We need a labeling machine for customers who pack cartons and trays. It stands on the floor between two conveyors and puts one self-adhesive label round the front, top and underside of each pack as it goes by, so the label doubles as a tamper seal. Plan on building 60 a year.

Packs are 25 to 180 mm wide, 25 to 220 mm high, at least 150 mm long and up to 3 kg. They arrive at up to 30 m/min and shouldn't have to stop. The conveyors carry them 870 mm above the floor, and we can bring the conveyor ends right up to the machine. Labels are up to 120 mm wide and come on the usual rolls, 300 mm across on a 76 mm core. Some customers want the label up to 15 mm off the pack's centre. Sizes change several times a shift, so the operator should do that without tools and with no more than 50 N of hand force, and a setting mustn't creep once it's made.

We have 1.5 m along the line, 950 mm of depth and 1.95 m of height. Keep it under 180 kg without a roll, because that's what our fitters' lifting gear takes. Floors can be 5 mm out of level across the machine. People will lean on the control panel, so a 250 N push there, about 1.5 m up, mustn't tip it over. It's a dry indoor packing hall with ordinary 230 V, 50 Hz sockets. The emergency stop has to cut the power to every drive.

**Design reasoning**

**What the brief comes down to**

The label covers three faces, so the front, top and underside must be free at the labeling point. A 3 kg pack must keep moving while it pushes into a label and brushes. The other hard case is the 250 N push at the panel, on a machine whose working parts mostly sit forward of its frame.

**Design decisions**

1. **Hold the pack by its sides.** A belt from above would cover the top face. Two carrying belts with a gap between them would free the underside, but only the pack's weight would drive it against the label, so a light pack could stall or skew. Two belts on edge leave all three faces open. At a friction of 0.5, a 3 kg pack needs 3 × 9.81 / (2 × 0.5) = 29 N of squeeze a side; the width drive is sized for 100 N. The belts are 30 mm high, from 868 to 898 mm, so they hold the lowest 28 mm of a pack at 870 mm.

2. **Take over short packs before they tip.** Gripping starts at the pulley's centre, 55 mm inside the belt's end. That is less than half of a 150 mm pack, so the pack still rests on the conveyor when it is caught. With pulleys of 100 mm there are 20 mm in hand. At 30 m/min they turn at 30 / (π × 0.1) = 95 rpm, or 477 rpm at a stepper motor with a 5:1 gearhead. Each beam has its own motor; a shared one would need a drive that slides with the beams.

3. **Keep the long beams parallel.** Each beam rides on two profile rails 670 mm apart. With one central spindle, 100 N at the beam's end, 0.6 m out, would put 60 N·m on two carriages only 61 mm long, about 490 N at each end of each carriage. Two spindles 850 mm apart, linked by a toothed belt, take that moment instead. Each has a left-hand and a right-hand thread, so the gap opens evenly about the centre line, from 18 to 200 mm.

4. **Choose threads that hold.** All three cranked settings use M16 × 2 spindles in bronze nuts. The lead angle is atan(2 / (π × 14.7)) = 2.5°, which locks at any friction above 0.044. A 4 mm lead would halve the cranking, but at about 5° it would hold only above 0.09, too close to oiled bronze. The price is 115 turns for the full lift.

5. **Stop the head from sticking on its column.** The head hangs about 0.2 m in front of two 30 mm stainless bars. Bushes inside the 70 mm slide alone would be 40 mm apart; at a friction of 0.1 their drag would equal the head's weight, and it would not come down by itself. Sleeves 150 mm long set the bushes 120 mm apart and cut the drag to a third of the weight. The lift is 230 mm; the pack range needs 195 mm.

6. **Let the pack wrap its own label.** The liner turns sharply round a stainless peel plate with a nose radius of 0.5 mm, and the stiffer label goes straight on. It hangs in a 33 mm slot, held against a slotted plate by a small fan. On a 170 mm plate the spacers would leave it 139 mm, 11 mm short of the 120 + 2 × 15 = 150 mm that a wide label set off centre needs, so the plate is 200 mm wide and its spacers leave 155 mm. The pack carries it forward; a fixed brush above the path presses it against the front, a sprung upper brush wipes the top, and a brush below wipes the underside. Fixed, that 136 mm brush would let a 120 mm label shift only 8 mm; it slides 15 mm each way under two thumb screws, so that even a brush no wider than its label can follow it. At its lowest the upper brush reaches 883 mm, 12 mm below the top of a 25 mm pack.

7. **Separate the heavy roll from the quick feed.** The feed starts and stops with every label, but a full roll weighs about 8 kg. A sprung dancer arm, 138 mm long and swinging 50°, stores roughly 200 mm of web and works the roll's brake. The feed roller is 32 mm in diameter with a rubber nip roller against it. The empty rewind mandrel runs 36/32, or 12.5 %, faster than the feed, and a felt clutch slips to keep the liner taut.

8. **Hang the label path on one plate.** A 12 mm aluminium plate carries the fixed rollers on 152 mm axles, open at the front for threading. A second plate across the front would be stiffer, but the web's end would have to be pushed through between the plates. Only the feed and peel zone has front plates.

9. **Stand behind the line and brace backward.** A welded steel frame stands behind the packs, with two arms under the belts and two long legs near the floor reaching forward. The centre of mass is about 130 mm behind the belts' centre line. With the rearmost feet under the uprights, 160 × 9.81 × 0.13 / 1.48 = 138 N at the panel would tip it. Two short rear legs move the tipping line back by 235 mm and raise that to about 390 N.

10. **Run everything at 24 V.** The load is 2 × 60 + 50 + 13 = 183 W, on a 350 W supply. A safety relay feeds all three motor drives, and the emergency stop drops it.

**Making it, at 60 a year**

- Frame and post: S235 steel, sawn or folded, drilled, welded and powder coated. The rail pads are milled after welding, because heat moves the arms. Closed tubes need vents.
- Covers and console: 1 to 3 mm steel sheet, laser cut and, where needed, folded to one bend radius.
- Beam plates, head plates, arms and rear discs: laser-cut aluminium in stock thicknesses, then drilled and tapped; the head plates and arms are anodised. The clear front disc is laser-cut acrylic.
- Blocks and slides: milled aluminium, with the bores that must line up cut in one set-up.
- Spindles and shafts: turned stainless steel, with milled flats under the set screws.
- Guide rollers and their caps: turned acetal. The closed belt guard is printed in PA12; a mould would not pay.
- Bought: motors, drives, rails, belts, bearings, feet, handwheels, counters, brushes, sensors, touch panel and signal tower.

**Assembly**

1. Weld the stand, mill the rail pads, coat it and fit the feet.
2. Fit the front panel, then the rear panel with its electrics.
3. Fit the rails, fan, spindles and link belt.
4. Erect the column and slide.
5. Build the head on the bench and hang it.
6. Build the two beams on their carriages and tension the belts.
7. Fit the console, wire up, close the covers and run samples.

**Check against the brief**

- Speed, 30 m/min: met for the belts, at 477 motor rpm. The label feed needs 30 / (π × 0.032) = 298 rpm; its starts and stops at that speed are to be tested.
- Pack width, 25 to 180 mm: missed as fitted. The belts reach it, but the 136 mm brushes stand between them and allow no gap under about 140 mm. Before release they need narrower brushes: a set in steps, each no wider than its label, in holders that open by hand, to be tried on the narrowest pack.
- Pack height, 25 to 220 mm: met; the lift has 230 mm for the 195 mm needed, and at its lowest the upper brush still reaches 12 mm below the top of a 25 mm pack.
- Pack length, from 150 mm: met by geometry; the handover is to be tested.
- 3 kg pack: to be tested with real cartons.
- Labels and rolls: met, with a 136 mm web path and 310 mm discs.
- Label 15 mm off centre: missed for packs under about 70 mm high with a belt gap under 166 mm, because the fitted upper brushes then reach down between the belts and move with the head. The narrower brushes due before release, no wider than the label, stay within the pack's width. For the other packs that the brushes let through it is met: the head moves 20 mm each way, the hanging label has its 150 mm, and the lower brush need follow a 120 mm label by only 60 + 15 - 68 = 7 mm, which leaves its edge level with the label's.
- No tools: met for the belts, the head, the lower brush and the two sensors on rods; bare set screws in these would need a key, so theirs carry knurled knobs. Missed when the upper brushes or the roll's width change, since those brushes and the roll seats are held by screws. Before release the upper brushes need their hand-opened holders, and the seats need hand clamps, whose form and place on the shaft have to be worked out and which are to be tested against the roll's brake.
- Hand force, 50 N: met for the settings, of which the lift is heaviest. With 420 N of weight and drag it takes 420 × (7.35 × 0.16 + 7 × 0.1) = 788 N·mm, or 30 N at the crank handle. Opening the nip to thread a new roll takes about 50 N, which is to be tested; if it takes more, the nip needs a softer spring.
- Settings that don't creep: met by the threads' lead angle for the cranked ones; under vibration to be tested, also for the hand-tightened lower brush and sensors.
- Size: met without the guard that the grip belts still need, at 1,312 × 834 × 1,732 mm; belt take-up can add 15 mm of length.
- Mass: about 160 kg, met without that guard, which has 20 kg left; to be weighed.
- Floor 5 mm out: met; the feet screw in by 8 mm and out by more.
- 250 N push: met by calculation from the front, about 390 N. Sideways it isn't shown: the centre of mass may lie at most 360 - 250 × 1,480 / (160 × 9.81) = 124 mm from the frame's middle toward the panel. Its place along the line has to be worked out before release, and the feet set wider if it lies further out.
- Supply: met, with a 230 V inlet and 183 W on a 350 W supply.
- Emergency stop: met for the three motor drives, whose 170 / 24 = 7.1 A runs through the relay's 10 A contacts. The 2 W fan is fed past the relay and runs on; its feed must move behind the relay before release.

One weak spot must go before release: the grip belts run open and can draw a hand in. The machine needs its own guard over them, with a door switch that drops the safety relay and a tunnel at each end; the tunnels' length has to be worked out, and they may have to reach over the conveyors. The changes due before release are not in the model yet: it still has the 136 mm brushes, the upper two of them held by screws that need a key, the screwed roll seats and the fan's feed past the relay, and it lacks the guard with its door switch and tunnels.

Weak spots I accept:

- The lift has no counter.
- The liner coil must be stripped off about twice per full roll.
- A full, wide roll can run on by an estimated 110 mm after a long label.
- The cross arms can be welded on upside down, so their holes must be checked first.

design.py (build123d, millimetres) builds the pieces and their assembly, and ends with product, the parts list, where each made piece names the folder of its shop programs. Its other words: bodies: what moves as one, the first standing still; joins: how the copies of a body hold; joints: a tree, each at 0 in the pose drawn; stops: copies that meet at the end of a range; couples: gears, screws, belts and cables; springs: their two ends; cables: drawn only; order: each copy with the way it comes from, and how far; show: about six seconds of the product at work; bends: pressed aside as the other moves; yearly: how many are made in a year; spec: the ratings, loads, sizes and flows of such a product. Part 1 of 4:

FILE: design.py
"""Wrap labeler with side-grip belts. Packs run along +x, on the centre line y = 0."""
from math import acos, atan2, copysign, cos, degrees, dist, radians, sin

from build123d import *

UP, DOWN, LEFT, RIGHT, FORE, AFT = (0, 0, 1), (0, 0, -1), (-1, 0, 0), (1, 0, 0), (0, -1, 0), (0, 1, 0)
ON, UNDER = (Align.CENTER, Align.CENTER, Align.MIN), (Align.CENTER, Align.CENTER, Align.MAX)
SIDES, ORIGIN = (-1, 1), (0, 0)
PITCH = {3: 0.5, 4: 0.7, 5: 0.8, 6: 1, 8: 1.25, 10: 1.5, 16: 2, 24: 1.5}
CLEAR = {3: 3.4, 4: 4.5, 5: 5.5, 6: 6.6, 8: 9}
SINK = 2.24  # countersink over thread size, ISO 10642
PLAY, ROLLER_PLAY = 0.1, 0.4  # end play a side
TIGHT, PRESS, JOURNAL = 0.04, 0.06, 11.97  # oversize of bought bushes and of the nuts; 12 f7
SETTING_HOLE, CLINCH = 8, {4: (5.4, 7.9), 5: (6.4, 8.7)}  # room to align on M6; shank and body of press nuts
SHEET, BEND_R, CAP = 2, 2, 3
STUD, AXLE_TAP = {6: 14, 8: 18.5}, {6: 18, 8: 22}  # studs of the plastic caps, and the threads for them
FLAT_X, FLAT_L = {8: 3.5, 12: 5, 16: 6.5}, 10  # flats under set screws: from the axis, by the shaft's size; least length
WHEEL_HUB, WHEEL_SCREW, PULLEY_SCREW = 30, 8, 4  # length of a handwheel's hub; set screws from the end of their hubs


def polar(centre, r, angle):
    return centre[0] + r * cos(radians(angle)), centre[1] + r * sin(radians(angle))


def grid(w, h, centre=ORIGIN):
    return [(centre[0] + i * w / 2, centre[1] + k * h / 2) for i in SIDES for k in SIDES]


def heading(a, b):
    return degrees(atan2(b[1] - a[1], b[0] - a[0]))


# Stand
STAND_W, TUBE, TUBE_R = 600, 80, 8
WALL, THIN_WALL = 6, 4  # of the top beam and its arms; of the other tubes
FRONT, BASE_Z, LEG_L, LUG_L = 220, 103, 420, 100
BACK, MID, DECK, TOE = FRONT + TUBE, FRONT + TUBE / 2, BASE_Z + TUBE, FRONT - LEG_L
FOOT_X = STAND_W / 2 + LUG_L - TUBE / 2
FEET = [(s * FOOT_X, y) for s in SIDES for y in (TOE + TUBE / 2, MID)]
UPRIGHT_W, GUSSET = 40, 80
UPRIGHT_X, LEG_X = (STAND_W - UPRIGHT_W) / 2, (STAND_W - TUBE) / 2
HEEL_L = 175  # two rear legs keep the machine from tipping backward
HEELS = [(s * UPRIGHT_X, BACK + HEEL_L + UPRIGHT_W / 2) for s in SIDES]
TOP_Z, TOP_H, TOP_END = 755, 100, 605
TABLE = TOP_Z + TOP_H
PANEL_ZS, PANEL_LOW, SIDE_ZS, SIDE_Y = (293, 735), 163, (282, 551), 265
REAR_X = STAND_W / 2 + 0.25 + SHEET  # the rear panel's flanges leave room for their own coat and the uprights'
PANEL_SCREWS = [(s * UPRIGHT_X, z) for s in SIDES for z in PANEL_ZS] + [(0, PANEL_LOW)]
COVER, COVER_HOLES, COVERS = (186, 520), grid(162, 462), [(s * 149, 448) for s in SIDES]
TYPE_PLATE, TYPE_Z, PLUGS = (80, 154), 454, [(96, 734), (202, 734)]
DUCT_X, DUCT_D, DUCT_XS, DUCT_Z, POST_DUCT, HAND_HOLE = 200, 25, (-115, 535), 815, 545, 50  # cable ways through the top beam

# Electrics on the rear panel, as x and z
SUPPLY, INLET, EARTH_Z, UNIT_Z = (-130, 330), (170, 280), 230, 540
DRIVES, RELAY, FUSES = [(x, UNIT_Z) for x in (-180, -70, 40)], (130, UNIT_Z), (205, UNIT_Z)
SUPPLY_HOLES, LUG_HOLES, INLET_CUT = grid(150, 50), [(0, -56), (0, 56)], (27.5, 47.5)
GLANDS = [(-23, 700), (7, 700)]
BONDED = [((60, MID, DECK), UP), ((30, FRONT, EARTH_Z), AFT), *[((x, FRONT - SHEET, EARTH_Z), AFT) for x, z in COVERS]]  # studs on frame, panel and covers
EARTH_ROW = [((x, BACK, EARTH_Z), FORE) for x in range(6, 130, 24)]  # a stud for each earth lead

# Transport
LINE_X, PULLEY_X, PULLEY_D = 146, 601, 100  # middle of the belts; pulleys from there
BELT_Z, BELT_H, BELT_T, GAP, GAPS = 868, 30, 5, 190, (18, 200)
RIB, RIB_GROOVE, RIB_Z = (6, 4), (7, 4.5), BELT_Z + BELT_H / 2  # guide rib K6 inside the belts, and its grooves
TAKE_UP, SLACK, JACK_HEAD = 15, 20, 4  # how far a jack bolt moves the idler out and in
BEAM_Y = (GAP + PULLEY_D) / 2 + BELT_T
OPEN, CLOSE = (GAPS[1] - GAP) / 2, (GAP - GAPS[0]) / 2
PLATE_Z, PLATE_T, PLATE_R, PLATE_EDGE, SKID_T, SKID_L = BELT_Z + BELT_H + 1, 8, 53, 2.5, 5, 105
SPINE, SPACER = (1042, 84, 20), (25, 80, 12)
SPINE_Z = PLATE_Z - SPINE[2]
SKID_Z = SPINE_Z - SPACER[2] - SKID_T
STRIP, STRIP_XS = (SPINE[0], 28, 8), (-450, -150, 150, 450)
STRIP_Z = PLATE_Z - 6.5
PLATE_SCREWS, SKID_SCREWS, CLAMP_SCREWS = grid(972, 60), grid(SPINE[0] - SPACER[0], 60), [(342, 0), (366, 0)]
CARRIAGE_BORE, HANGER_BORE, CLAMP_BORE, CLAMP_H = 4.4, 7, 3, 12  # depths of counterbores; height of the clamp block
MOUNT, MOUNT_H, MOUNT_HOLES, GEAR_D, GEAR_FLANGE = 80, 40, grid(64, 64), 48, 13
MOUNT_Z, LEAD_X, LEAD_D = PLATE_Z + PLATE_T, 540, 14
KEY_W, KEY_L, KEY_FLOOR, KEYWAY_TOP = 4, 20, 3.5, 7.8  # parallel key DIN 6885 A on the 12 mm gear shaft; its keyways from the axis
IDLER_T, BEARING_SEAT, BEARING_W, BEARING_IN = (BELT_H - RIB_GROOVE[0]) / 2, 27.98, 8, 1.5
ARM, ARM_X, ARM_END, RAIL_H, RAIL_L = 60, 335, -215, 28, 400
RAIL_W, RAIL_Z, PAD_W, PAD_T, PAD_EDGE = 15, SPINE_Z - RAIL_H, 25, 5, 2  # the rails lie on welded pads
ARM_TOP = RAIL_Z - PAD_T
RAIL_HOLES, CARRIAGE_HOLES, RAIL_SEAT = range(-180, 181, 60), grid(26, 26), 9.7  # profile rail size 15
SPINDLE_X, SPINDLE_Z, SPINDLE_END, LINK_Y = 425, 830, -255, BACK + 12
NUT_D, NUT_L, NUT_FLANGE, HANGER_W, HANGER_XS = 24, 26, 4, 36, (-10, 10)
FLANGE, COLLAR, WASHER, SMALL_WASHER, THRUST = 3, 12, 1.6, 0.8, 1  # flange of a bush; length of a set collar; M6 and M4 washers; a thrust washer
NUT_OUT, NUT_IN = BEAM_Y + OPEN + NUT_L / 2 + NUT_FLANGE, BEAM_Y - CLOSE - NUT_L / 2
ANGLE, ANGLE_T, ANGLE_YS, COUNTER_PIN = (90, 50, 44), 10, (23, 40), 30
ANGLE_Y, ANGLE_REACH = -NUT_OUT - FLANGE - ANGLE_T, SPINDLE_X - ARM_X - ARM / 2
BEARER_HOLES = [(0, -35), (-25, 10)]
FAN_X, FAN_Z, FAN_T, FAN_HOLES, FAN_SCREWS = -126, 795, 12, grid(71.5, 71.5), [(s * 85, 30) for s in SIDES]
FAN_PLATE, FAN_DEEP, BRUSH_BACK, BRUSH_SCREWS = (200, 96), 25, 10, (-92, 92)
LOWER_BRUSH_L, BRUSH_SHIFT = 226, 15  # the lower brush slides so far to either side; its bristles then still clear the thumb screws
SPACER_SCREW, FAN_HOLDER = -10, (70, 0)  # a screw under each fan screw keeps its spacer on the plate; a holder takes the fan's lead
SPACER_SCREWS = [(y, z + SPACER_SCREW) for y, z in FAN_SCREWS]
TRIGGER_Z = 825

# Column
COLUMN_X, COLUMN_BARS, COLUMN_D, COLUMN_TOP = -53, (-45, 45), 30, 1369
COLUMN_SEAT = COLUMN_D + 0.04
FOOT_BLOCK, FOOT_HOLES, TOP_BLOCK = (160, 60, 35), grid(140, 40), (130, 50, 25)
SLIDE_Z, SLIDE, SLIDE_XS, SLIDE_YS, SLIDE_POCKET = 1066, 70, (-172, 52), (MID - 35, MID + 75), 44
SLEEVE_D, SLEEVE_SEAT, SLEEVE_L, LIFT_BUSH_L, CROSS_BUSH_L = 40, 39, 150, 30, 25  # sleeves set the lift bushes far apart
LIFT_DOWN = 25
LIFT_UP = COLUMN_TOP - TOP_BLOCK[2] - FLANGE - SLIDE_Z - SLIDE
LIFT_Z, LIFT_WHEEL, CROSS_TRAVEL = TABLE + FOOT_BLOCK[2] + FLANGE, 1408, 20

# Label head: places are x and the height above HEAD_Z
HEAD_Z, HEAD_Y, HEAD_T, NOSE_Y, LEVER_T = 1200, 80, 12, -72, 10
HEAD_BACK, AXLE_L, CHEEK_Y = HEAD_Y + HEAD_T, HEAD_Y - NOSE_Y, NOSE_Y - LEVER_T
WEB_W, WEB_T, ROLL_D, CORE_D, COIL_D = 136, 0.2, 260, 76.2, 74
UNWIND, REWIND, UNWIND_D, REWIND_D, MANDREL_D = (225, -35), (-126, 192), 310, 190, 50
DISC_Y, CLEAR_T, HUB_D, HUB_SEAT, RING_T, LEAD_IN = 69, 4, 75.6, 14, 12, 2
SPOOL_L, SPOOL_YS, PLUNGER_D, PLUNGER_HOLE, PLUNGER_TURNS = 20, (25, -25), 8, 14, (30, 150, 270)
DISC_HOLES = [polar(ORIGIN, 20, a) for a in (60, 180, 300)]
CLAMP_Y, CLAMP_TURN, UNWIND_END = -DISC_Y - CLEAR_T, 190, -103
CLAMP_D, CLAMP_GAP, CLAMP_L, CLAMP_LEVER, LEVER_Z, LEVER_THREAD = 62, 3, 20, 66, 7, 12
GLAND_D, GLAND_BORE, GLAND_L, GLAND_THREAD, GLAND_RING = 24, 22.5, 12, 11, 5  # M24 x 1.5 inside the clamp
MANDREL_L, MANDREL_TURN, MANDREL_CAP = DISC_Y - NOSE_Y, 72, 14
CLASP_D, CLASPS = 5, [(0, s * MANDREL_D / 2) for s in SIDES]  # rods that trap the liner
CLASP_M, CLASP_THREAD, CLASP_RELIEF, CLASP_FLATS = 4, 8, (3, 1.5), (4, 10)  # their studs; diameter and width of the relief; across and along the spanner flats
SPIGOT_D, SPIGOT_L, O_GROOVE = 12, 14, (9.5, 2, -8)  # diameter, width and middle of the groove for an O-ring 9 x 1.5
GUIDES, GUIDE_D, WIDE_GUIDE, WIDE_D = [(63, 67), (-108, 32)], 40, (-104, -100), 50
THIN_D, IDLERS, GRIP, GRIP_L = 16, [(-124, 63), (-169, -146)], (36, -62), 130
FEED, FEED_D, MOTOR, MOTOR_HOLES = (-150, 3), 32, (-78, -27), grid(47.14, 47.14)  # NEMA 23
MOTOR_FLANGE, MOTOR_SLOT, MOTOR_SHIFT = 5, 5, (-5, 2)  # the motor slides in slots: in to fit its belt, out to take it up
NIP_D = 22
NIP = (FEED[0] - (FEED_D + NIP_D) / 2 - WEB_T, FEED[1])
NIP_PIVOT, NIP_TAIL, NIP_TIE, NIP_OPEN = (-162, 33), (-150, -31), (-180, -18), 16
LATCH_X, LATCH_THREAD, LATCH_TRAVEL = -164, 15, 4  # the edge behind which the knob's pin drops to hold the nip open
ROLLER_POSTS, COVER_POSTS = [(-139, 32), (-137, -43)], [(-82, 12), (-110, -64), (-54, -64)]
CROSS_BARS, CROSS_D, CROSS_L, CROSS_SCREW, CROSS_END = [(-138, -114), (30, -88)], 25, 265, (-149, -82), -138
PEEL_X, PEEL_T, PEEL_TOP, PEEL_TIP, PEEL_BEVEL, PEEL_R = WIDE_GUIDE[0] - WIDE_D / 2 - WEB_T, 10, -160, -265, 18, 0.5
PEEL_SCREWS = [(PEEL_X - PEEL_T / 2, z) for z in (-168, -186)]
GAP_SENSOR, END_SENSOR, CHECK_SENSOR, SENSOR_HOLES = (PEEL_X, -144), (-208, -92), (-4, -153), [(-6.5, 0), (6.5, 0)]
ROD_D, ROD_L, END_SENSOR_Y, CHECK_SENSOR_Y = 10, 100, 57, -41  # two sensors slide on rods to suit the web's width
HOUSING_L, LINING, FEED_BELT_Y = 20, 2, 102
HOUSING_HOLES = [polar(ORIGIN, 22, a) for a in (0, 120, 240)]
SHAFT_Y = HEAD_BACK + HOUSING_L + FLANGE + PLAY
BELT_Y = SHAFT_Y + COLLAR + LINING + 6
DANCER_Y, DANCER_W, SWING, LONG_SWING = HEAD_BACK + FLANGE, 20, 20, 50
LONG_PIVOT, LONG_TIP, LONG_TURN = polar(UNWIND, 62, 62), polar(UNWIND, 200, 62), 62
DRUM_D, SHOE_D, SHOE_L = 100, 16, 24
SHOE = polar(UNWIND, (DRUM_D + SHOE_D) / 2, 44)
LONG_PIN, DANCER_SPRING_L = polar(LONG_PIVOT, 60, heading(LONG_PIVOT, SHOE)), 154  # one lobe carries the shoe and the spring
SHORT_PIVOT, SHORT_TURN = (-85, 232), 6
SHORT_TIP = polar(SHORT_PIVOT, 72, SHORT_TURN)
PIN_D, SPRING_L, WIPER_SPRING_L, CLUTCH_L, CLUTCH_PLATE = 6, 110, 76, 15, 3  # the pull springs measure inside their hooks
SPRUNG = [(NIP_TAIL, -28, 104), (LONG_PIN, 258, 113), (polar(SHORT_PIVOT, 22, 96), 195, 113)]  # pin, way of pull, y
ANCHORS = [polar(pin, length - PIN_D, way) for (pin, way, y), length in zip(SPRUNG, (SPRING_L, DANCER_SPRING_L, SPRING_L))]
STOPS = [polar(polar(pivot, reach, turn), (DANCER_W + PIN_D) / 2, turn + side)
         for pivot, reach, turn, side in ((LONG_PIVOT, 40, LONG_TURN + LONG_SWING, 90), (SHORT_PIVOT, 24, SHORT_TURN, 90), (SHORT_PIVOT, 24, SHORT_TURN - SWING, -90))]
WIPER_T, WIPER_PIVOT, WIPER_TURN, WIPER_W, WIPER_SWING = 6, (-52, -144), -80, 28, 25
WIPER_Y, WIPER_FLANGE, WIPER_PULL = CHEEK_Y - WIPER_T, 2, 175
WIPER_PIN, BRUSH_AT, BRUSH_L, FRONT_BRUSH = polar(WIPER_PIVOT, 45, WIPER_TURN), 88, 170, (-113, -258)
WIPER_ANCHOR = polar(WIPER_PIN, WIPER_SPRING_L - PIN_D, WIPER_PULL)
WIPER_STOP = polar(polar(WIPER_PIVOT, 72, WIPER_TURN), (WIPER_W + PIN_D) / 2, WIPER_TURN - 90)
WIPER_KNOB, WIPER_SCREW, BRUSH_HOLES = (-114, -157), (-99, -194), [(-6, -5), (-6, 5)]
WEB_BRUSH, WEB_BRUSH_BACK = (-102, -169), (12, 10)  # it holds the web taut on the peel plate
HOOD, HOOD_AT, HOOD_SIDE = (65, 150, 100), (-13.5, -40), 8
HOOD_Y = HEAD_Y - HOOD[2]
HOOD_YS, HOOD_HOLES, HOOD_PLUG = (20, 80), grid(HOOD[0] - HOOD_SIDE, 120), (HOOD[1] / 2, 38, 40)
KEYS, LAMPS = [(-11, -39), (-11, -60)], [(x, -49.5) for x in (-18, -11, -4)]
BOARD, BOARD_T, BOARD_HOLES, STANDOFF = (47, 138), 1.6, [(-18, 63), (18, 63), (-18, -23), (13, -60)], 10
POWER_PLUG, LINE_PLUG, SENSOR_PLUGS = (0, 62), (19, 10), [(-19, z) for z in (26, 13, 0)]
GUARD_DEEP, GUARD_WALL, GUARD_LUG, GUARD_SCREWS = 86, 2.5, 4, [(-166, 180), (-100, 100), (-48, -27)]
SEAMS, SEAM_W, SEAM_DEEP = [((-124 + s * 51, 81), (-124 + s * 34, 104)) for s in SIDES], 2, 0.5  # at the root of the rewind arm
HOLDERS, HEAD_DUCT = [(-64, -106, DOWN), (28, -106, DOWN), (35, 44, UP), (-114, -162, RIGHT)], (-14, -65)
BACK_HOLDER, HOLDER_EYE = (HEAD_DUCT[0], -102), 9  # holders keep the sensors' leads so far off the plate and its edges

# Console
POST_X, POST, POST_CUT, POST_HOLES = 565, (80, 64), 15, grid(44, 32)
CONSOLE, CONSOLE_CUT, CONSOLE_Y, CONSOLE_Z, POST_CAP = (280, 100, 244), 20, 190, 1328, 6
SHELL_Z, SHELL_H = CONSOLE_Z + CAP, CONSOLE[2] - 2 * CAP
SCREEN, SCREEN_Z, SCREEN_CUT, SCREEN_HOLES, DISPLAY = (212, 152), 152, (184, 124), grid(200, 140), (160, 94)
BUTTON_Z, ROCKER_X, BUTTON_XS, STOP_X, ROCKER_CUT, PANEL_HOLE = 33, -95, (-54, -12, 30), 80, (22, 44), 22.3
TOWER, TIER, BACK_HOLES = (-111, 60), 48, grid(244, 200, (0, SHELL_H / 2))


# Features that many pieces share

def facing(x, y, z, way):
    """A place whose own z points that way."""
    return Location(Plane((x, y, z), z_dir=way))


def radial(r, z):
    return Location((r, 0, z), (0, 90, 0))


def drill(places, d, depth=None):
    """Holes that go down from their places, or right through."""
    with Locations(*places):
        if depth:
            Cylinder(d / 2, depth, align=UNDER, mode=Mode.SUBTRACT)
        else:
            Hole(d / 2)


def tap(places, size, depth):
    """Blind threads, drilled three pitches deeper."""
    drill(places, size, depth)
    drill(places, size - PITCH[size], depth + 3 * PITCH[size])


def sink(places, size):
    with Locations(*places):
        CounterSinkHole(CLEAR[size] / 2, SINK * size / 2, counter_sink_angle=90)


def at_z(points, z):
    return [(*p, z) for p in points]


def rod(d, low, high, mode=Mode.ADD):
    with Locations((0, 0, low)):
        Cylinder(d / 2, high - low, align=ON, mode=mode)


def discs(points, r, mode=Mode.ADD):
    with Locations(*points):
        Circle(r, mode=mode)


def link(a, b, width):
    with Locations(Location(((a[0] + b[0]) / 2, (a[1] + b[1]) / 2), heading(a, b))):
        SlotCenterToCenter(dist(a, b), width)


def rounded(points, r):
    """A polygon with rounded corners."""
    with BuildSketch() as shape:
        with BuildLine():
            FilletPolyline(*points, radius=r, close=True)
        make_face()
    return shape.sketch


def swing_slot(pivot, pin, sweep):
    """The slot in which a lever's pin swings; its far end is the stop."""
    r, spare = dist(pivot, pin), 1.5
    with BuildSketch() as slot:
        SlotArc(CenterArc(pivot, r, heading(pivot, pin), sweep - copysign(degrees(spare / r), sweep)).edge(), PIN_D + 2 * spare)
    return slot.sketch


def flat(outline, t, holes=()):
    """A plate on z = 0; holes are (places, diameter)."""
    with BuildPart() as plate:
        extrude(outline, t, dir=UP)
        for places, d in holes:
            drill(places, d)
    return plate.part


def turned(*profile):
    """A round piece from its corners, as diameter and z."""
    with BuildPart() as piece:
        with BuildSketch(Plane.XZ):
            Polygon(*[(d / 2, z) for d, z in profile], align=None)
        revolve(axis=Axis.Z)
    return piece.part


def sleeve(d, bore, length, edge=0):
    with BuildPart() as piece:
        rod(d, 0, length)
        if edge:
            chamfer(piece.edges().filter_by(GeomType.CIRCLE), edge)
        if bore:
            Hole(bore / 2)
    return piece.part


def flat_at(z):
    return z - FLAT_L / 2, z + FLAT_L / 2


def mill_flats(d, spans):
    """Flats on the +x side of a shaft, each from one z to another."""
    for low, high in spans:
        with Locations((FLAT_X[d], 0, low)):
            Box(d, d, high - low, align=(Align.MIN, Align.CENTER, Align.MIN), mode=Mode.SUBTRACT)


def box_tube(plane, w, h, length, wall=WALL):
    with BuildPart() as tube:
        with BuildSketch(plane):
            RectangleRounded(w, h, TUBE_R)
            RectangleRounded(w - 2 * wall, h - 2 * wall, TUBE_R - wall, mode=Mode.SUBTRACT)
        extrude(amount=length)
    return tube.part


def folded(corners, length):
    """Sheet bent along z; its outside corners run anticlockwise."""
    with BuildPart() as sheet:
        with BuildSketch():
            with BuildLine():
                FilletPolyline(*corners, radius=BEND_R + SHEET)
                offset(amount=SHEET, side=Side.LEFT)
            make_face()
        extrude(amount=length, dir=UP)
    return sheet.part


def lace(wheels, grow=0, closed=True):
    """The line round wheels (centre, radius; negative if it goes round clockwise)."""
    pairs = list(zip(wheels, wheels[1:] + wheels[:closed]))
    ways = [heading(a, b) - degrees(acos((r - s) / dist(a, b))) for (a, r), (b, s) in pairs]
    with BuildLine() as line:
        for k, ((a, r), (b, s)) in enumerate(pairs):
            Line(polar(a, r + grow, ways[k]), polar(b, s + grow, ways[k]))
            if closed or k + 1 < len(pairs):
                turn = ways[(k + 1) % len(pairs)] - ways[k]
                turn = turn % 360 if s > 0 else -(-turn % 360)
                ThreePointArc(*[polar(b, s + grow, ways[k] + turn * f) for f in (0, 0.5, 1)])
    return line.wire()


def flat_belt(wheels, t, width):
    with BuildPart() as belt:
        extrude(Face(lace(wheels, t), [lace(wheels)]), width, dir=UP)
    return belt.part

# Stand

def make_base_tube():
    with BuildPart() as tube:
        add(box_tube(Plane.YZ.offset(-STAND_W / 2), TUBE, TUBE, STAND_W, THIN_WALL))
        drill([facing(0, -TUBE / 2, PANEL_LOW - DECK + TUBE / 2, FORE)], 6, THIN_WALL)
    return tube.part


def make_leg(w=TUBE, length=LEG_L - CAP):
    with BuildPart() as tube:
        add(box_tube(Plane.XZ, w, TUBE, length, THIN_WALL))
        drill([facing(0, -length / 2, -TUBE / 2, DOWN)], CLEAR[6], THIN_WALL)  # vent
    return tube.part


def make_rear_leg():
    return make_leg(UPRIGHT_W, HEEL_L)


def make_tube_cap(w=TUBE, h=TUBE):
    return flat(RectangleRounded(w, h, TUBE_R), CAP)


def make_beam_cap():
    return make_tube_cap(TOP_H, TUBE)


def make_arm_cap():
    return make_tube_cap(ARM, ARM)


def lug(outline):
    with BuildPart() as block:
        add(flat(outline, TUBE, [([ORIGIN], 16 - PITCH[16])]))
        drill([facing(0, 0, 0, DOWN)], 16, 40)
    return block.part


def make_foot_lug():
    with BuildSketch() as outline:
        Circle(TUBE / 2)
        Rectangle(LUG_L - TUBE / 2, TUBE, align=(Align.MAX, Align.CENTER))
    return lug(outline.sketch)

def make_rear_lug():
    return lug(Rectangle(UPRIGHT_W, UPRIGHT_W))


def make_upright():
    with BuildPart() as tube:
        add(box_tube(Plane.XY, UPRIGHT_W, TUBE, TOP_Z - DECK, THIN_WALL))
        drill([facing(0, -TUBE / 2, z - DECK, FORE) for z in PANEL_ZS], 6, THIN_WALL)
        drill([facing(s * UPRIGHT_W / 2, SIDE_Y - MID, z - DECK, (s, 0, 0)) for s in SIDES for z in SIDE_ZS], 6, THIN_WALL)
    return tube.part


def make_gusset():
    return flat(Polygon((0, 0), (GUSSET, 0), (GUSSET, 6), (6, GUSSET), (0, GUSSET), align=None), UPRIGHT_W)


def make_top_beam():
    with BuildPart() as tube:
        add(box_tube(Plane((CAP - STAND_W / 2, 0, TOP_H / 2), AFT, RIGHT), TUBE, TOP_H, TOP_END + STAND_W / 2 - 2 * CAP))
        drill([(COLUMN_X + x, y, TOP_H) for x, y in FOOT_HOLES], 6, WALL)
        drill([Pos(POST_DUCT, 0, TOP_H), facing(DUCT_X, 0, 0, DOWN)] + [facing(x, -TUBE / 2, DUCT_Z - TOP_Z, FORE) for x in DUCT_XS], DUCT_D, WALL)
        drill([facing(POST_DUCT, 0, 0, DOWN)], HAND_HOLE, WALL)
        for s in SIDES:
            x, z = LINE_X + s * SPINDLE_X, SPINDLE_Z - TOP_Z
            drill([facing(x, k * TUBE / 2, z, (0, k, 0)) for k in SIDES], 28, WALL)
            drill([facing(x + s * u, TUBE / 2, z + v, AFT) for u, v in BEARER_HOLES], 6, WALL)
    return tube.part


def make_cross_arm(side):
    with BuildPart() as tube:
        add(box_tube(Plane((0, FRONT, -ARM / 2), RIGHT, FORE), ARM, ARM, FRONT - ARM_END - CAP))
        drill([(0, y) for y in RAIL_HOLES], 4, WALL)
        drill([facing(side * ARM / 2, ANGLE_Y + y, SPINDLE_Z - ARM_TOP, (side, 0, 0)) for y in ANGLE_YS], 6, WALL)
        if side < 0:
            drill([facing(ARM / 2, y, FAN_Z + z - ARM_TOP, RIGHT) for y, z in FAN_SCREWS], 6, WALL)
            drill([facing(-ARM / 2, y, TRIGGER_Z - ARM_TOP, LEFT) for y, z in SENSOR_HOLES], 4, WALL)
    return tube.part


def make_left_arm():
    return make_cross_arm(-1)


def make_right_arm():
    return make_cross_arm(1)


def make_rail_pad():  # both seats and their reference edges are milled in one set-up after welding
    with BuildPart() as pad:
        Box(PAD_W, RAIL_L, PAD_T + PAD_EDGE, align=ON)
        with Locations(((PAD_W - RAIL_W) / 2, 0, PAD_T)):
            Box(PAD_W, RAIL_L, PAD_EDGE, align=ON, mode=Mode.SUBTRACT)
        drill([(0, y) for y in RAIL_HOLES], CLEAR[4])
    return pad.part


def make_front_panel():
    with BuildPart() as panel:
        with BuildSketch():
            with Locations((0, BASE_Z)):
                Rectangle(STAND_W, TOP_Z - BASE_Z, align=(Align.CENTER, Align.MIN))
            for s in SIDES:
                with Locations((s * STAND_W / 2, BASE_Z)):
                    Rectangle(2 * TUBE + 8, 2 * TUBE + 8, mode=Mode.SUBTRACT)
                    Rectangle(2 * UPRIGHT_W + 8, 2 * (TUBE + GUSSET) + 8, mode=Mode.SUBTRACT)
            with Locations(*COVERS):
                RectangleRounded(COVER[0] - 46, COVER[1] - 46, 10, mode=Mode.SUBTRACT)  # service windows
        extrude(amount=SHEET)
        drill(PANEL_SCREWS, SETTING_HOLE)
        drill(PLUGS, 22)
        with Locations(*COVERS):
            drill(COVER_HOLES, CLINCH[5][0])
    return panel.part


def make_service_cover():
    return flat(RectangleRounded(*COVER, 3), SHEET, [(COVER_HOLES, CLEAR[5])])


def make_type_plate():
    return flat(RectangleRounded(*TYPE_PLATE, 3), 1)


REAR_CORNERS = [(x * REAR_X, y) for x, y in ((1, -56), (1, 0), (-1, 0), (-1, -56))]


def make_rear_panel():
    def wall(points, centre=ORIGIN):
        return [facing(centre[0] + x, 0, centre[1] + z - DECK - 1, AFT) for x, z in points]

    with BuildPart() as panel:
        add(folded(REAR_CORNERS, TOP_Z - DECK - 2))
        drill([facing(0, SIDE_Y - BACK - SHEET, z - DECK - 1, RIGHT) for z in SIDE_ZS], CLEAR[6])
        drill(wall(SUPPLY_HOLES, SUPPLY), CLEAR[4])
        drill([p for unit in DRIVES + [RELAY, FUSES] for p in wall(LUG_HOLES, unit)], CLINCH[4][0])
        drill(wall(GLANDS), 16.2)
        with BuildSketch(Plane.XZ):
            with Locations((INLET[0], INLET[1] - DECK - 1)):
                Rectangle(*INLET_CUT)
            with Locations((-130, 40), (190, 500)), GridLocations(14, 0, 8, 1):
                SlotOverall(40, 4, rotation=90)  # vents
        extrude(amount=SHEET, mode=Mode.SUBTRACT)
    return panel.part


# Transport

def make_spine():
    with BuildPart() as spine:
        Box(*SPINE, align=UNDER)
        drill(PLATE_SCREWS + SKID_SCREWS, 6)
        drill([(s * x, y) for s in SIDES for x, y in CLAMP_SCREWS], 5)
        with Locations(*[(s * ARM_X + x, y) for s in SIDES for x, y in CARRIAGE_HOLES]):
            CounterBoreHole(CLEAR[4] / 2, 4, CARRIAGE_BORE)
        with Locations(*[(s * SPINDLE_X + x, 0) for s in SIDES for x in HANGER_XS]):
            CounterBoreHole(CLEAR[6] / 2, 5.5, HANGER_BORE)
        tap([facing(x, SPINE[1] / 2, STRIP_Z - PLATE_Z, AFT) for x in STRIP_XS], 4, 10)
    return spine.part


def make_backing_strip():  # its groove carries the belt's rib, and with it the packs
    with BuildPart() as strip:
        with Locations((0, PLATE_Z - STRIP_Z - STRIP[1] / 2 - 1)):
            Box(*STRIP, align=ON)
        with Locations((0, RIB_Z - STRIP_Z, STRIP[2])):
            Box(STRIP[0], *RIB_GROOVE, align=UNDER, mode=Mode.SUBTRACT)
        sink([(x, 0, STRIP[2]) for x in STRIP_XS], 4)
    return strip.part


def make_top_plate():
    with BuildPart() as plate:
        with BuildSketch():
            SlotCenterToCenter(2 * PULLEY_X, 2 * PLATE_R)
        extrude(amount=PLATE_T)
        chamfer(plate.edges().group_by(Axis.Z)[-1], PLATE_EDGE)
        with BuildSketch():
            link((-PULLEY_X - TAKE_UP, 0), (SLACK - PULLEY_X, 0), CLEAR[6])
        extrude(amount=PLATE_T, mode=Mode.SUBTRACT)
        sink(at_z(PLATE_SCREWS, PLATE_T), 6)
        drill(CLAMP_SCREWS, CLEAR[5])
        drill([(PULLEY_X, 0), (LEAD_X, 0)], LEAD_D)
        drill([(PULLEY_X + x, y) for x, y in MOUNT_HOLES], 6)
    return plate.part


def make_skid_plate():
    with BuildSketch() as outline:
        Circle(PLATE_R)
        Rectangle(SKID_L, 2 * PLATE_R, align=(Align.MIN, Align.CENTER))
        with Locations(((SLACK - TAKE_UP) / 2, 0)):
            SlotCenterToCenter(SLACK + TAKE_UP, CLEAR[6], mode=Mode.SUBTRACT)
        with Locations((PULLEY_X - SPINE[0] / 2 - JACK_HEAD, 0)):
            SlotOverall(64, 2 * JACK_HEAD, rotation=90, mode=Mode.SUBTRACT)  # a spanner reaches the jack bolt
    return flat(outline.sketch, SKID_T, [([(PULLEY_X + x, y) for x, y in SKID_SCREWS[:2]], CLEAR[6]), ([(PULLEY_X - LEAD_X, 0)], LEAD_D)])


def make_skid_spacer():
    return flat(RectangleRounded(*SPACER[:2], 3), SPACER[2], [([(0, y) for x, y in SKID_SCREWS[:2]], CLEAR[6])])


def make_clamp_block():
    with BuildPart() as block:
        with BuildSketch():
            RectangleRounded(36, 20, 3)
        extrude(amount=CLAMP_H)
        with Locations(*[(s * dist(*CLAMP_SCREWS) / 2, 0, CLAMP_H) for s in SIDES]):
            CounterBoreHole(CLEAR[5] / 2, 4.5, CLAMP_BORE)
    return block.part


def make_motor_mount():
    return flat(RectangleRounded(MOUNT, MOUNT, 4), MOUNT_H, [([ORIGIN], GEAR_D + 2), (MOUNT_HOLES, CLEAR[6])])


def set_screw_hole(outside, bore, z):
    """Radial M6; a long one is opened out so that the tap reaches."""
    drill([radial(outside / 2, z)], 6, (outside - bore) / 2 + 2)
    if outside - bore > 40:
        drill([radial(outside / 2, z)], 7, (outside - bore) / 2 - 14)


def make_drive_pulley():  # a key drives it, a set screw holds it at its height
    with BuildPart() as pulley:
        add(sleeve(PULLEY_D, 12, BELT_H, 0.5))
        with Locations((0, 0, IDLER_T)):
            add(sleeve(PULLEY_D, PULLEY_D - 2 * RIB_GROOVE[1], RIB_GROOVE[0]), mode=Mode.SUBTRACT)
        Box(KEYWAY_TOP, KEY_W, BELT_H, align=(Align.MIN, Align.CENTER, Align.MIN), mode=Mode.SUBTRACT)
        with Locations(Rot(0, 0, -90)):
            set_screw_hole(PULLEY_D, 12, IDLER_T / 2)
    return pulley.part


def make_idler():  # two on each axle; the belt's rib and the jack bolt pass between them
    with BuildPart() as idler:
        add(sleeve(PULLEY_D, 25, IDLER_T, 0.5))
        drill([facing(0, 0, 0, DOWN)], BEARING_SEAT, BEARING_IN + BEARING_W)  # bearing 6001
    return idler.part


def axle(d, length, size):
    """A bright bar, tapped at both ends."""
    with BuildPart() as bar:
        add(sleeve(d, 0, length, 0.5))
        tap([Pos(0, 0, length), facing(0, 0, 0, DOWN)], size, AXLE_TAP[size])
    return bar.part


def make_idler_axle():
    length, journal = BELT_H + 2, 1 + BEARING_IN + BEARING_W
    with BuildPart() as bar:
        add(sleeve(12.01, 0, length, 0.5))  # k5
        rod(15, journal, length - journal)
        Hole(2.5)
        drill([Pos(0, 0, length), facing(0, 0, 0, DOWN)], 6, 11)
        drill([radial(0, length / 2)], 6)
    return bar.part


def make_hanger():
    top = SPINE_Z - SPINDLE_Z
    with BuildPart() as hanger:
        with BuildSketch():
            Circle(HANGER_W / 2)
            Rectangle(HANGER_W, top, align=(Align.CENTER, Align.MIN))
        extrude(amount=NUT_L)
        Hole(NUT_D / 2)
        tap([facing(x, top, NUT_L / 2, AFT) for x in HANGER_XS], 6, 14)
    return hanger.part


def make_nut():  # M16
    return turned((16, -NUT_L), (NUT_D - 1, -NUT_L), (NUT_D + PRESS, 1.5 - NUT_L), (NUT_D + PRESS, 0), (30, 0), (30, NUT_FLANGE), (16, NUT_FLANGE))


def spindle(low, start, end, high, flats, lead=0.3):
    """An M16 spindle between two journals; lead is the chamfer at the first shoulder."""
    with BuildPart() as shaft:
        add(turned((0, low), (11, low), (JOURNAL, low + 0.5), (JOURNAL, start), (16 - 2 * lead, start), (16, start + lead),
                   (16, end - 1.5), (13, end), (JOURNAL, end), (JOURNAL, high - 0.5), (11, high), (0, high)))
        mill_flats(12, flats)
    return shaft.part


WIDTH_SPINDLE = (SPINDLE_END, PLAY - NUT_OUT, BACK - FLANGE - PLAY - THRUST, LINK_Y + 28)
LIFT_SPINDLE = (LIFT_Z - 15, LIFT_Z, COLUMN_TOP - TOP_BLOCK[2] - FLANGE - 2 * PLAY, LIFT_WHEEL + 26)
CROSS_STOPS = (SLIDE_YS[0] - CROSS_TRAVEL - COLLAR, SLIDE_YS[1] + NUT_FLANGE + CROSS_TRAVEL)
CROSS_SPINDLE = (CROSS_END, NOSE_Y + FLANGE + PLAY, CROSS_STOPS[1] + COLLAR + 2, CROSS_STOPS[1] + COLLAR + 8)
LIFT_STOP = SLIDE_Z + SLIDE_POCKET - NUT_FLANGE - LIFT_DOWN
WIDTH_THREAD, LIFT_THREAD, CROSS_THREAD = NUT_IN - 2, LIFT_STOP - 2, SLIDE_YS[1] - NUT_L - CROSS_TRAVEL - 4  # where the threads start
KNOB_Y = ANGLE_Y - 1
WIDTH_FLATS = [flat_at(y) for y in (SPINDLE_END + WHEEL_HUB - WHEEL_SCREW, KNOB_Y - WHEEL_SCREW, LINK_Y + PULLEY_SCREW)]  # for handwheel, knob and link pulley
LIFT_FLATS, CROSS_FLATS = [flat_at(LIFT_WHEEL + WHEEL_SCREW)], [flat_at(CROSS_END + WHEEL_HUB - WHEEL_SCREW)]


def make_width_spindle():  # left-hand thread in front, right-hand behind
    return spindle(*WIDTH_SPINDLE, WIDTH_FLATS, lead=1.5)


def make_bearing_angle():
    w, d, h = ANGLE
    with BuildPart() as angle:
        with BuildSketch(Plane.XY.offset(-h / 2)):
            Rectangle(w, ANGLE_T, align=Align.MIN)
            Rectangle(ANGLE_T, d, align=Align.MIN)
        extrude(amount=h)
        drill([facing(ANGLE_REACH, 0, 0, FORE)], 18)
        drill([facing(ANGLE_REACH - COUNTER_PIN, 0, 0, FORE)], CLEAR[4])
        drill([facing(0, y, 0, LEFT) for y in ANGLE_YS], SETTING_HOLE)
    return angle.part


def make_bearer():
    return flat(rounded([(-34, -44), (17, -44), (17, 19), (-34, 19)], 6), LEVER_T, [([ORIGIN], 18), (BEARER_HOLES, SETTING_HOLE)])


def make_fan_plate():
    with BuildPart() as plate:
        with BuildSketch():
            RectangleRounded(*FAN_PLATE, 4)
            with GridLocations(18, 0, 4, 1):
                SlotOverall(56, 10, rotation=90, mode=Mode.SUBTRACT)  # suction slots
        extrude(amount=FAN_T)
        drill(FAN_HOLES, 4)
        drill(FAN_SCREWS, CLEAR[6])
        drill([FAN_HOLDER], 5)
        sink(at_z(SPACER_SCREWS, FAN_T), 4)
        tap([facing(x, FAN_PLATE[1] / 2, FAN_T / 2, AFT) for x in BRUSH_SCREWS], 4, 10)
    return plate.part


FAN_GAP = FAN_X - (LINE_X - ARM_X + ARM / 2)


def make_fan_spacer():
    with BuildPart() as spacer:
        Box(15, 30, FAN_GAP, align=ON)
        Hole(CLEAR[6] / 2)
        tap([(0, SPACER_SCREW, FAN_GAP)], 4, 10)
    return spacer.part


# Column

def column_block(size, screw_zs):
    with BuildPart() as block:
        with BuildSketch():
            RectangleRounded(*size[:2], 3)
        extrude(amount=size[2])
        drill([(x, 0) for x in COLUMN_BARS], COLUMN_SEAT)
        drill([ORIGIN], 18)
        drill([facing(x, -size[1] / 2, z, FORE) for x in COLUMN_BARS for z in screw_zs], 6, size[1] / 2)
    return block.part


FOOT_SCREW_ZS, TOP_SCREW_ZS = (9, 26), (7, 18)


def make_foot_block():
    with BuildPart() as block:
        add(column_block(FOOT_BLOCK, FOOT_SCREW_ZS))
        drill(FOOT_HOLES, CLEAR[6])
    return block.part


def make_top_block():
    return column_block(TOP_BLOCK, TOP_SCREW_ZS)


def make_column_bar():
    return sleeve(COLUMN_D, 0, COLUMN_TOP - TABLE, 1)


def make_lift_spindle():
    return spindle(*LIFT_SPINDLE, LIFT_FLATS)


def make_head_slide():
    with BuildPart() as slide:
        with BuildSketch():
            with Locations((sum(SLIDE_XS) / 2 - COLUMN_X, sum(SLIDE_YS) / 2 - MID)):
                RectangleRounded(SLIDE_XS[1] - SLIDE_XS[0], SLIDE_YS[1] - SLIDE_YS[0], 4)
        extrude(amount=SLIDE)
        drill([(x, 0) for x in COLUMN_BARS], SLEEVE_SEAT)
        drill([ORIGIN], NUT_D)
        drill([facing(0, 0, 0, DOWN)], 32, SLIDE_POCKET)
        for (x, z), d in [(p, CROSS_D + 3) for p in CROSS_BARS] + [(CROSS_SCREW, NUT_D)]:
            drill([facing(x - COLUMN_X, 0, HEAD_Z + z - SLIDE_Z, FORE)], d)
    return slide.part


def make_lift_sleeve():
    with BuildPart() as tube:
        add(turned((COLUMN_D + 2, 0), (SLEEVE_D - 1, 0), (SLEEVE_D, 0.5), (SLEEVE_D, SLEEVE_L - SLIDE), (SLEEVE_SEAT + PRESS, SLEEVE_L - SLIDE),
                   (SLEEVE_SEAT + PRESS, SLEEVE_L - 1.5), (SLEEVE_SEAT - 1, SLEEVE_L), (COLUMN_D + 2, SLEEVE_L)))
        drill([Pos(0, 0, SLEEVE_L), facing(0, 0, 0, DOWN)], COLUMN_D + 4, LIFT_BUSH_L)
    return tube.part


def post(d, length, size, edge):
    """A bright bar, tapped at its foot."""
    with BuildPart() as bar:
        add(sleeve(d, 0, length, edge))
        tap([facing(0, 0, 0, DOWN)], size, AXLE_TAP[size])
    return bar.part


def make_cross_bar():
    return post(CROSS_D, CROSS_L, 8, 1)


def make_cross_spindle():
    return spindle(*CROSS_SPINDLE, CROSS_FLATS)


# Label head

def near(centre, points):
    return [(centre[0] + x, centre[1] + y) for x, y in points]


def take_up(p):
    """The ends of a slot that runs along the feed belt."""
    return [polar(p, shift, heading(FEED, MOTOR)) for shift in MOTOR_SHIFT]


MOTOR_SLOTS = [take_up(p) for p in near(MOTOR, MOTOR_HOLES)]

def make_head_plate_blank():
    with BuildPart() as plate:
        with BuildSketch():
            add(rounded([(-174, 192), (-174, -4), (-180, -14), (-180, -72), (-226, -72), (-226, -108), (-180, -108), (-180, -200), (-114, -200), (-114, -124), (-90, -124),
                         (-90, -106), (-48, -106), (-48, -116), (20, -116), (20, -106), (230, -106), (253, -180), (272, -180), (290, -132), (290, 50),
                         (262, 75), (225, 75), (200, 44), (83, 44), (83, 84), (43, 84), (43, 44), (-74, 44), (-74, 192)], 4))
            discs([REWIND], REWIND_D / 2 - 4)
            add(swing_slot(NIP_PIVOT, NIP_TAIL, -NIP_OPEN), mode=Mode.SUBTRACT)
            with BuildSketch(mode=Mode.SUBTRACT):
                link(*take_up(MOTOR), 39.5)
        extrude(amount=HEAD_T)
        drill([UNWIND, REWIND], 30)
        drill([FEED], 18)
        drill([CROSS_SCREW], 22)
        drill([HEAD_DUCT], 20)
        drill(GUIDES + [WIDE_GUIDE, GRIP] + CROSS_BARS, CLEAR[8])
        drill(IDLERS + ROLLER_POSTS + COVER_POSTS + [END_SENSOR], CLEAR[6])
        drill(PEEL_SCREWS + near(UNWIND, HOUSING_HOLES) + near(REWIND, HOUSING_HOLES), CLEAR[5])
        drill(near(HOOD_AT, HOOD_HOLES) + near(GAP_SENSOR, SENSOR_HOLES), CLEAR[4])
        drill([LONG_PIVOT, SHORT_PIVOT], 10)
        drill(ANCHORS + STOPS + [NIP_PIVOT, BACK_HOLDER], 5)
        drill(GUARD_SCREWS, 4)
        tap([facing(x, z, HEAD_T / 2, (way[0], way[2], 0)) for x, z, way in HOLDERS], 5, 10)
    return plate.part


def make_head_plate():
    with BuildPart() as plate:
        add(make_head_plate_blank())
        with BuildSketch():
            for a, b in MOTOR_SLOTS:
                link(a, b, MOTOR_SLOT)
        extrude(amount=HEAD_T, mode=Mode.SUBTRACT)
        with BuildSketch(Plane.XY.offset(HEAD_T)):
            for a, b in SEAMS:
                link(a, b, SEAM_W)
        extrude(amount=-SEAM_DEEP, mode=Mode.SUBTRACT)
    return plate.part


def make_guide_axle():
    return axle(16, AXLE_L, 8)


def make_thin_axle():
    return axle(10, AXLE_L, 6)


def make_dancer_axle():
    return axle(10, DANCER_Y - NOSE_Y, 6)


def make_grip_post():
    return axle(28, GRIP_L, 8)


def make_sensor_rod():
    return post(ROD_D, ROD_L, 6, 0.5)


def roller(d, shaft, length):
    return sleeve(d, shaft + 0.2, length - 2 * ROLLER_PLAY, 0.5)


def make_guide_roller():
    return roller(GUIDE_D, 16, AXLE_L)


def make_wide_roller():  # two rubber collars behind its cap are pushed up to the edges of the web
    return roller(WIDE_D, 16, AXLE_L)


def make_thin_roller():
    return roller(THIN_D, 10, AXLE_L)


def make_dancer_roller():
    return roller(THIN_D, 10, DANCER_Y - NOSE_Y)


def cap(d, h, size):
    """An end cap with a threaded stud."""
    core, relief, stud = size - 1.5 * PITCH[size], 2 * PITCH[size], STUD[size]
    return turned((0, -stud), (core, -stud), (size, 1 - stud), (size, -relief), (core, -relief), (core, 0), (d, 0), (d, h - 1.5), (d - 3, h), (0, h))


def make_guide_cap():
    return cap(GUIDE_D, 8, 8)


def make_wide_cap():
    return cap(57, 8, 8)


def make_grip_cap():
    return cap(28, 10, 8)


def make_thin_cap():
    return cap(15.8, 6, 6)


def make_mandrel_cap_blank():
    pin, (root, width, z) = SPIGOT_D - 0.1, O_GROOVE
    return turned((0, -SPIGOT_L), (pin - 2, -SPIGOT_L), (pin, 1 - SPIGOT_L), (pin, z - width / 2), (root, z - width / 2), (root, z + width / 2), (pin, z + width / 2),
                  (pin, 0), (MANDREL_D + 12, 0), (MANDREL_D + 12, MANDREL_CAP), (28, MANDREL_CAP), (28, MANDREL_CAP + 0.5), (0, MANDREL_CAP + 0.5))


def make_mandrel_cap():  # pulled by its wings, it draws both clasp rods out of the coil, which then slides off
    with BuildPart() as knob:
        add(make_mandrel_cap_blank())
        with BuildSketch():
            Circle(MANDREL_D)
            with BuildSketch(mode=Mode.SUBTRACT) as wings:
                Circle(MANDREL_D / 2)
                SlotOverall(MANDREL_D + 10, 12, rotation=90)
                fillet([v for v in wings.vertices() if abs(Vector(v).length - MANDREL_D / 2) < 0.01 and abs(v.Y) > 1], 3.5)
        extrude(amount=MANDREL_CAP, mode=Mode.SUBTRACT)
        tap([facing(x, y, 0, DOWN) for x, y in CLASPS], CLASP_M, CLASP_THREAD + 1.5)
    return knob.part


CLASP_L = CLASP_THREAD + MANDREL_L + SHEET + 3


def make_clasp_rod():  # a spanner on the flats at its tip draws its shoulder against the cap, with thread lock
    (core, relief), (flats, length) = CLASP_RELIEF, CLASP_FLATS
    with BuildPart() as clasp:
        add(turned((0, 0), (core, 0), (CLASP_M, 0.5), (CLASP_M, CLASP_THREAD - relief), (core, CLASP_THREAD - relief), (core, CLASP_THREAD),
                   (CLASP_D, CLASP_THREAD), (CLASP_D, CLASP_L - 3), (CLASP_D - 2, CLASP_L), (0, CLASP_L)))
        with Locations(*[(s * (flats + CLASP_D) / 2, 0, CLASP_L) for s in SIDES]):
            Box(CLASP_D, CLASP_D, length, align=UNDER, mode=Mode.SUBTRACT)
    return clasp.part


def make_reel_housing():
    with BuildPart() as housing:
        add(turned((22, -HEAD_T), (29, -HEAD_T), (29.96, 0.5 - HEAD_T), (29.96, 0), (56, 0), (56, HOUSING_L), (22, HOUSING_L)))
        tap([facing(x, y, 0, DOWN) for x, y in HOUSING_HOLES], 5, 12)
    return housing.part


REEL_Y, REWIND_END = HEAD_Y - FLANGE - PLAY, 35  # rear face of the reel hubs; front end of the rewind shaft
CLUTCH_Y = BELT_Y + 6
CLUTCH_SPRING_Y = CLUTCH_Y + LINING + CLUTCH_PLATE
REWIND_L, HUB_SCREW_Y = CLUTCH_SPRING_Y + CLUTCH_L + COLLAR - REWIND_END, DISC_Y - HUB_SEAT / 2
REWIND_FLATS = [flat_at(HUB_SCREW_Y - REWIND_END), (CLUTCH_Y + LINING / 2 - REWIND_END, REWIND_L)]  # for mandrel and pressure plate
UNWIND_FLATS = [(SPOOL_YS[1] - SPOOL_L - UNWIND_END, DISC_Y - UNWIND_END), flat_at(SHAFT_Y + HUB_SEAT / 2 - UNWIND_END)]  # for hub and spools; for the drum
CLIP_T, GROOVE_D, GROOVE_W = 1, 15.2, 1.1  # circlip DIN 471, 16 x 1
GROOVE_Z = REEL_Y - (CLIP_T + GROOVE_W) / 2 - UNWIND_END


def make_unwind_shaft():
    with BuildPart() as shaft:
        add(sleeve(16, 0, SHAFT_Y + 14 - UNWIND_END, 0.5))
        rod(16, GROOVE_Z, GROOVE_Z + GROOVE_W, Mode.SUBTRACT)
        rod(GROOVE_D, GROOVE_Z, GROOVE_Z + GROOVE_W)
        mill_flats(16, UNWIND_FLATS)
        tap([facing(0, 0, 0, DOWN)], 6, AXLE_TAP[6])
    return shaft.part


def make_rewind_shaft():
    with BuildPart() as shaft:
        add(sleeve(16, 0, REWIND_L, 0.5))
        mill_flats(16, REWIND_FLATS)
    return shaft.part


PLUNGERS = [Rot(0, 0, a) * radial(HUB_D / 2, HUB_SEAT / 2) for a in PLUNGER_TURNS]


def make_core_spool(length=SPOOL_L):  # seat for a 76 mm core; it is taken off for narrow rolls
    with BuildPart() as spool:
        add(turned((16, 0), (HUB_D, 0), (HUB_D, length - LEAD_IN), (HUB_D - 2 * LEAD_IN, length), (16, length)))
        set_screw_hole(HUB_D, 16, HUB_SEAT / 2)
        drill(PLUNGERS, PLUNGER_D, PLUNGER_HOLE)
    return spool.part


def make_core_hub():  # it is set along its shaft so that a narrow roll runs on the centre line; its boss centres the disc
    with BuildPart() as hub:
        add(make_core_spool(HUB_SEAT))
        rod(28, -6, 0)
        Hole(8)
        drill(DISC_HOLES, 4)
    return hub.part


def make_mandrel_blank():
    with BuildPart() as mandrel:
        add(sleeve(MANDREL_D, 0, MANDREL_L, 0.5))
        rod(28, DISC_Y - REEL_Y, 0)
        drill([facing(0, 0, DISC_Y - REEL_Y, DOWN)], 16, REEL_Y - REWIND_END + 2)
        drill([(0, 0, MANDREL_L)], SPIGOT_D, SPIGOT_L + 2)
    return mandrel.part


def make_mandrel():  # the liner's end is tucked under a clasp rod, in its groove
    with BuildPart() as mandrel:
        add(make_mandrel_blank())
        drill(CLASPS, CLASP_D + 1)
        set_screw_hole(MANDREL_D, 16, HUB_SEAT / 2)
        tap([facing(x, y, 0, DOWN) for x, y in DISC_HOLES], 4, 10)
    return mandrel.part


def make_rear_disc(d=UNWIND_D, clasps=()):
    return flat(Circle(d / 2), SHEET, [([ORIGIN], 28.4), (DISC_HOLES, CLEAR[4])] + [([p], CLASP_D + 1) for p in clasps])


def make_rewind_disc():
    return make_rear_disc(REWIND_D, CLASPS)


def make_clear_disc():
    windows = [polar(ORIGIN, 91, 36 + 72 * k + 4) for k in range(5)]
    return flat(Circle(UNWIND_D / 2), CLEAR_T, [([ORIGIN], GLAND_D + 0.5), (DISC_HOLES, 5), (windows, 98)])


def make_core_ring():  # seat for a 76 mm core; its threaded spigot passes through the clear disc
    end, core, relief = CLEAR_T + GLAND_L, GLAND_D - 1.5 * PITCH[GLAND_D], 2 * PITCH[GLAND_D]
    with BuildPart() as ring:
        add(turned((16.2, -RING_T), (HUB_D - 2 * LEAD_IN, -RING_T), (HUB_D, LEAD_IN - RING_T), (HUB_D, 0), (core, 0), (core, relief),
                   (GLAND_D, relief), (GLAND_D, end - 1), (GLAND_D - 2, end), (16.2, end)))
        drill(DISC_HOLES, 4)
    return ring.part


GLAND_FLOOR = GLAND_L - CLAMP_GAP + GLAND_RING


def make_clamp_nut():  # half a turn of its lever squeezes a rubber ring onto the shaft
    with BuildPart() as nut:
        add(turned((16.4, 0), (CLAMP_D, 0), (CLAMP_D, 12), (CLAMP_D - 4, 14), (34, 14), (34, CLAMP_L - 1), (32, CLAMP_L), (16.4, CLAMP_L)))
        drill([facing(0, 0, 0, DOWN)], GLAND_BORE, GLAND_FLOOR)
        drill([facing(0, 0, 0, DOWN)], GLAND_D, GLAND_THREAD)
        tap([radial(CLAMP_D / 2, LEVER_Z)], 6, LEVER_THREAD + 1.5)
    return nut.part


def make_clamp_lever():
    return turned((0, 0), (4.5, 0), (6, 1), (6, CLAMP_LEVER - 1), (4, CLAMP_LEVER), (0, CLAMP_LEVER))


def make_brake_drum():
    with BuildPart() as drum:
        add(sleeve(DRUM_D, 16, 14, 0.5))
        set_screw_hole(DRUM_D, 16, 7)
    return drum.part


def make_brake_shoe():
    return sleeve(SHOE_D, CLEAR[6], SHOE_L, 0.5)


def dancer(pivot, tip, lobes, threads):
    with BuildSketch() as outline:
        discs([pivot], 15)
        link(pivot, tip, DANCER_W)
        for lobe in lobes:
            link(pivot, lobe, 16)
    return flat(outline.sketch, LEVER_T, [([pivot], 18), ([tip], CLEAR[6]), *zip([[p] for p in lobes], threads)])


def make_long_dancer():
    return dancer(LONG_PIVOT, LONG_TIP, [SPRUNG[1][0], SHOE], (5, 6))


def make_short_dancer():
    return dancer(SHORT_PIVOT, SHORT_TIP, [SPRUNG[2][0]], (5,))


FEED_PULLEY_D, CLUTCH_PULLEY_D, CORD = 36, 50, 4  # at the cord's middle


def cord_pulley(d, bore):
    with BuildPart() as pulley:
        add(sleeve(d + CORD, bore, 12))
        with BuildSketch(Plane.XZ):
            discs([(d / 2 + 0.1, 6)], CORD / 2 + 0.1)
            with Locations((d / 2 - 0.5, 6)):
                Rectangle(CORD, CORD + 1, align=(Align.MIN, Align.CENTER))
        revolve(axis=Axis.Z, mode=Mode.SUBTRACT)
    return pulley.part
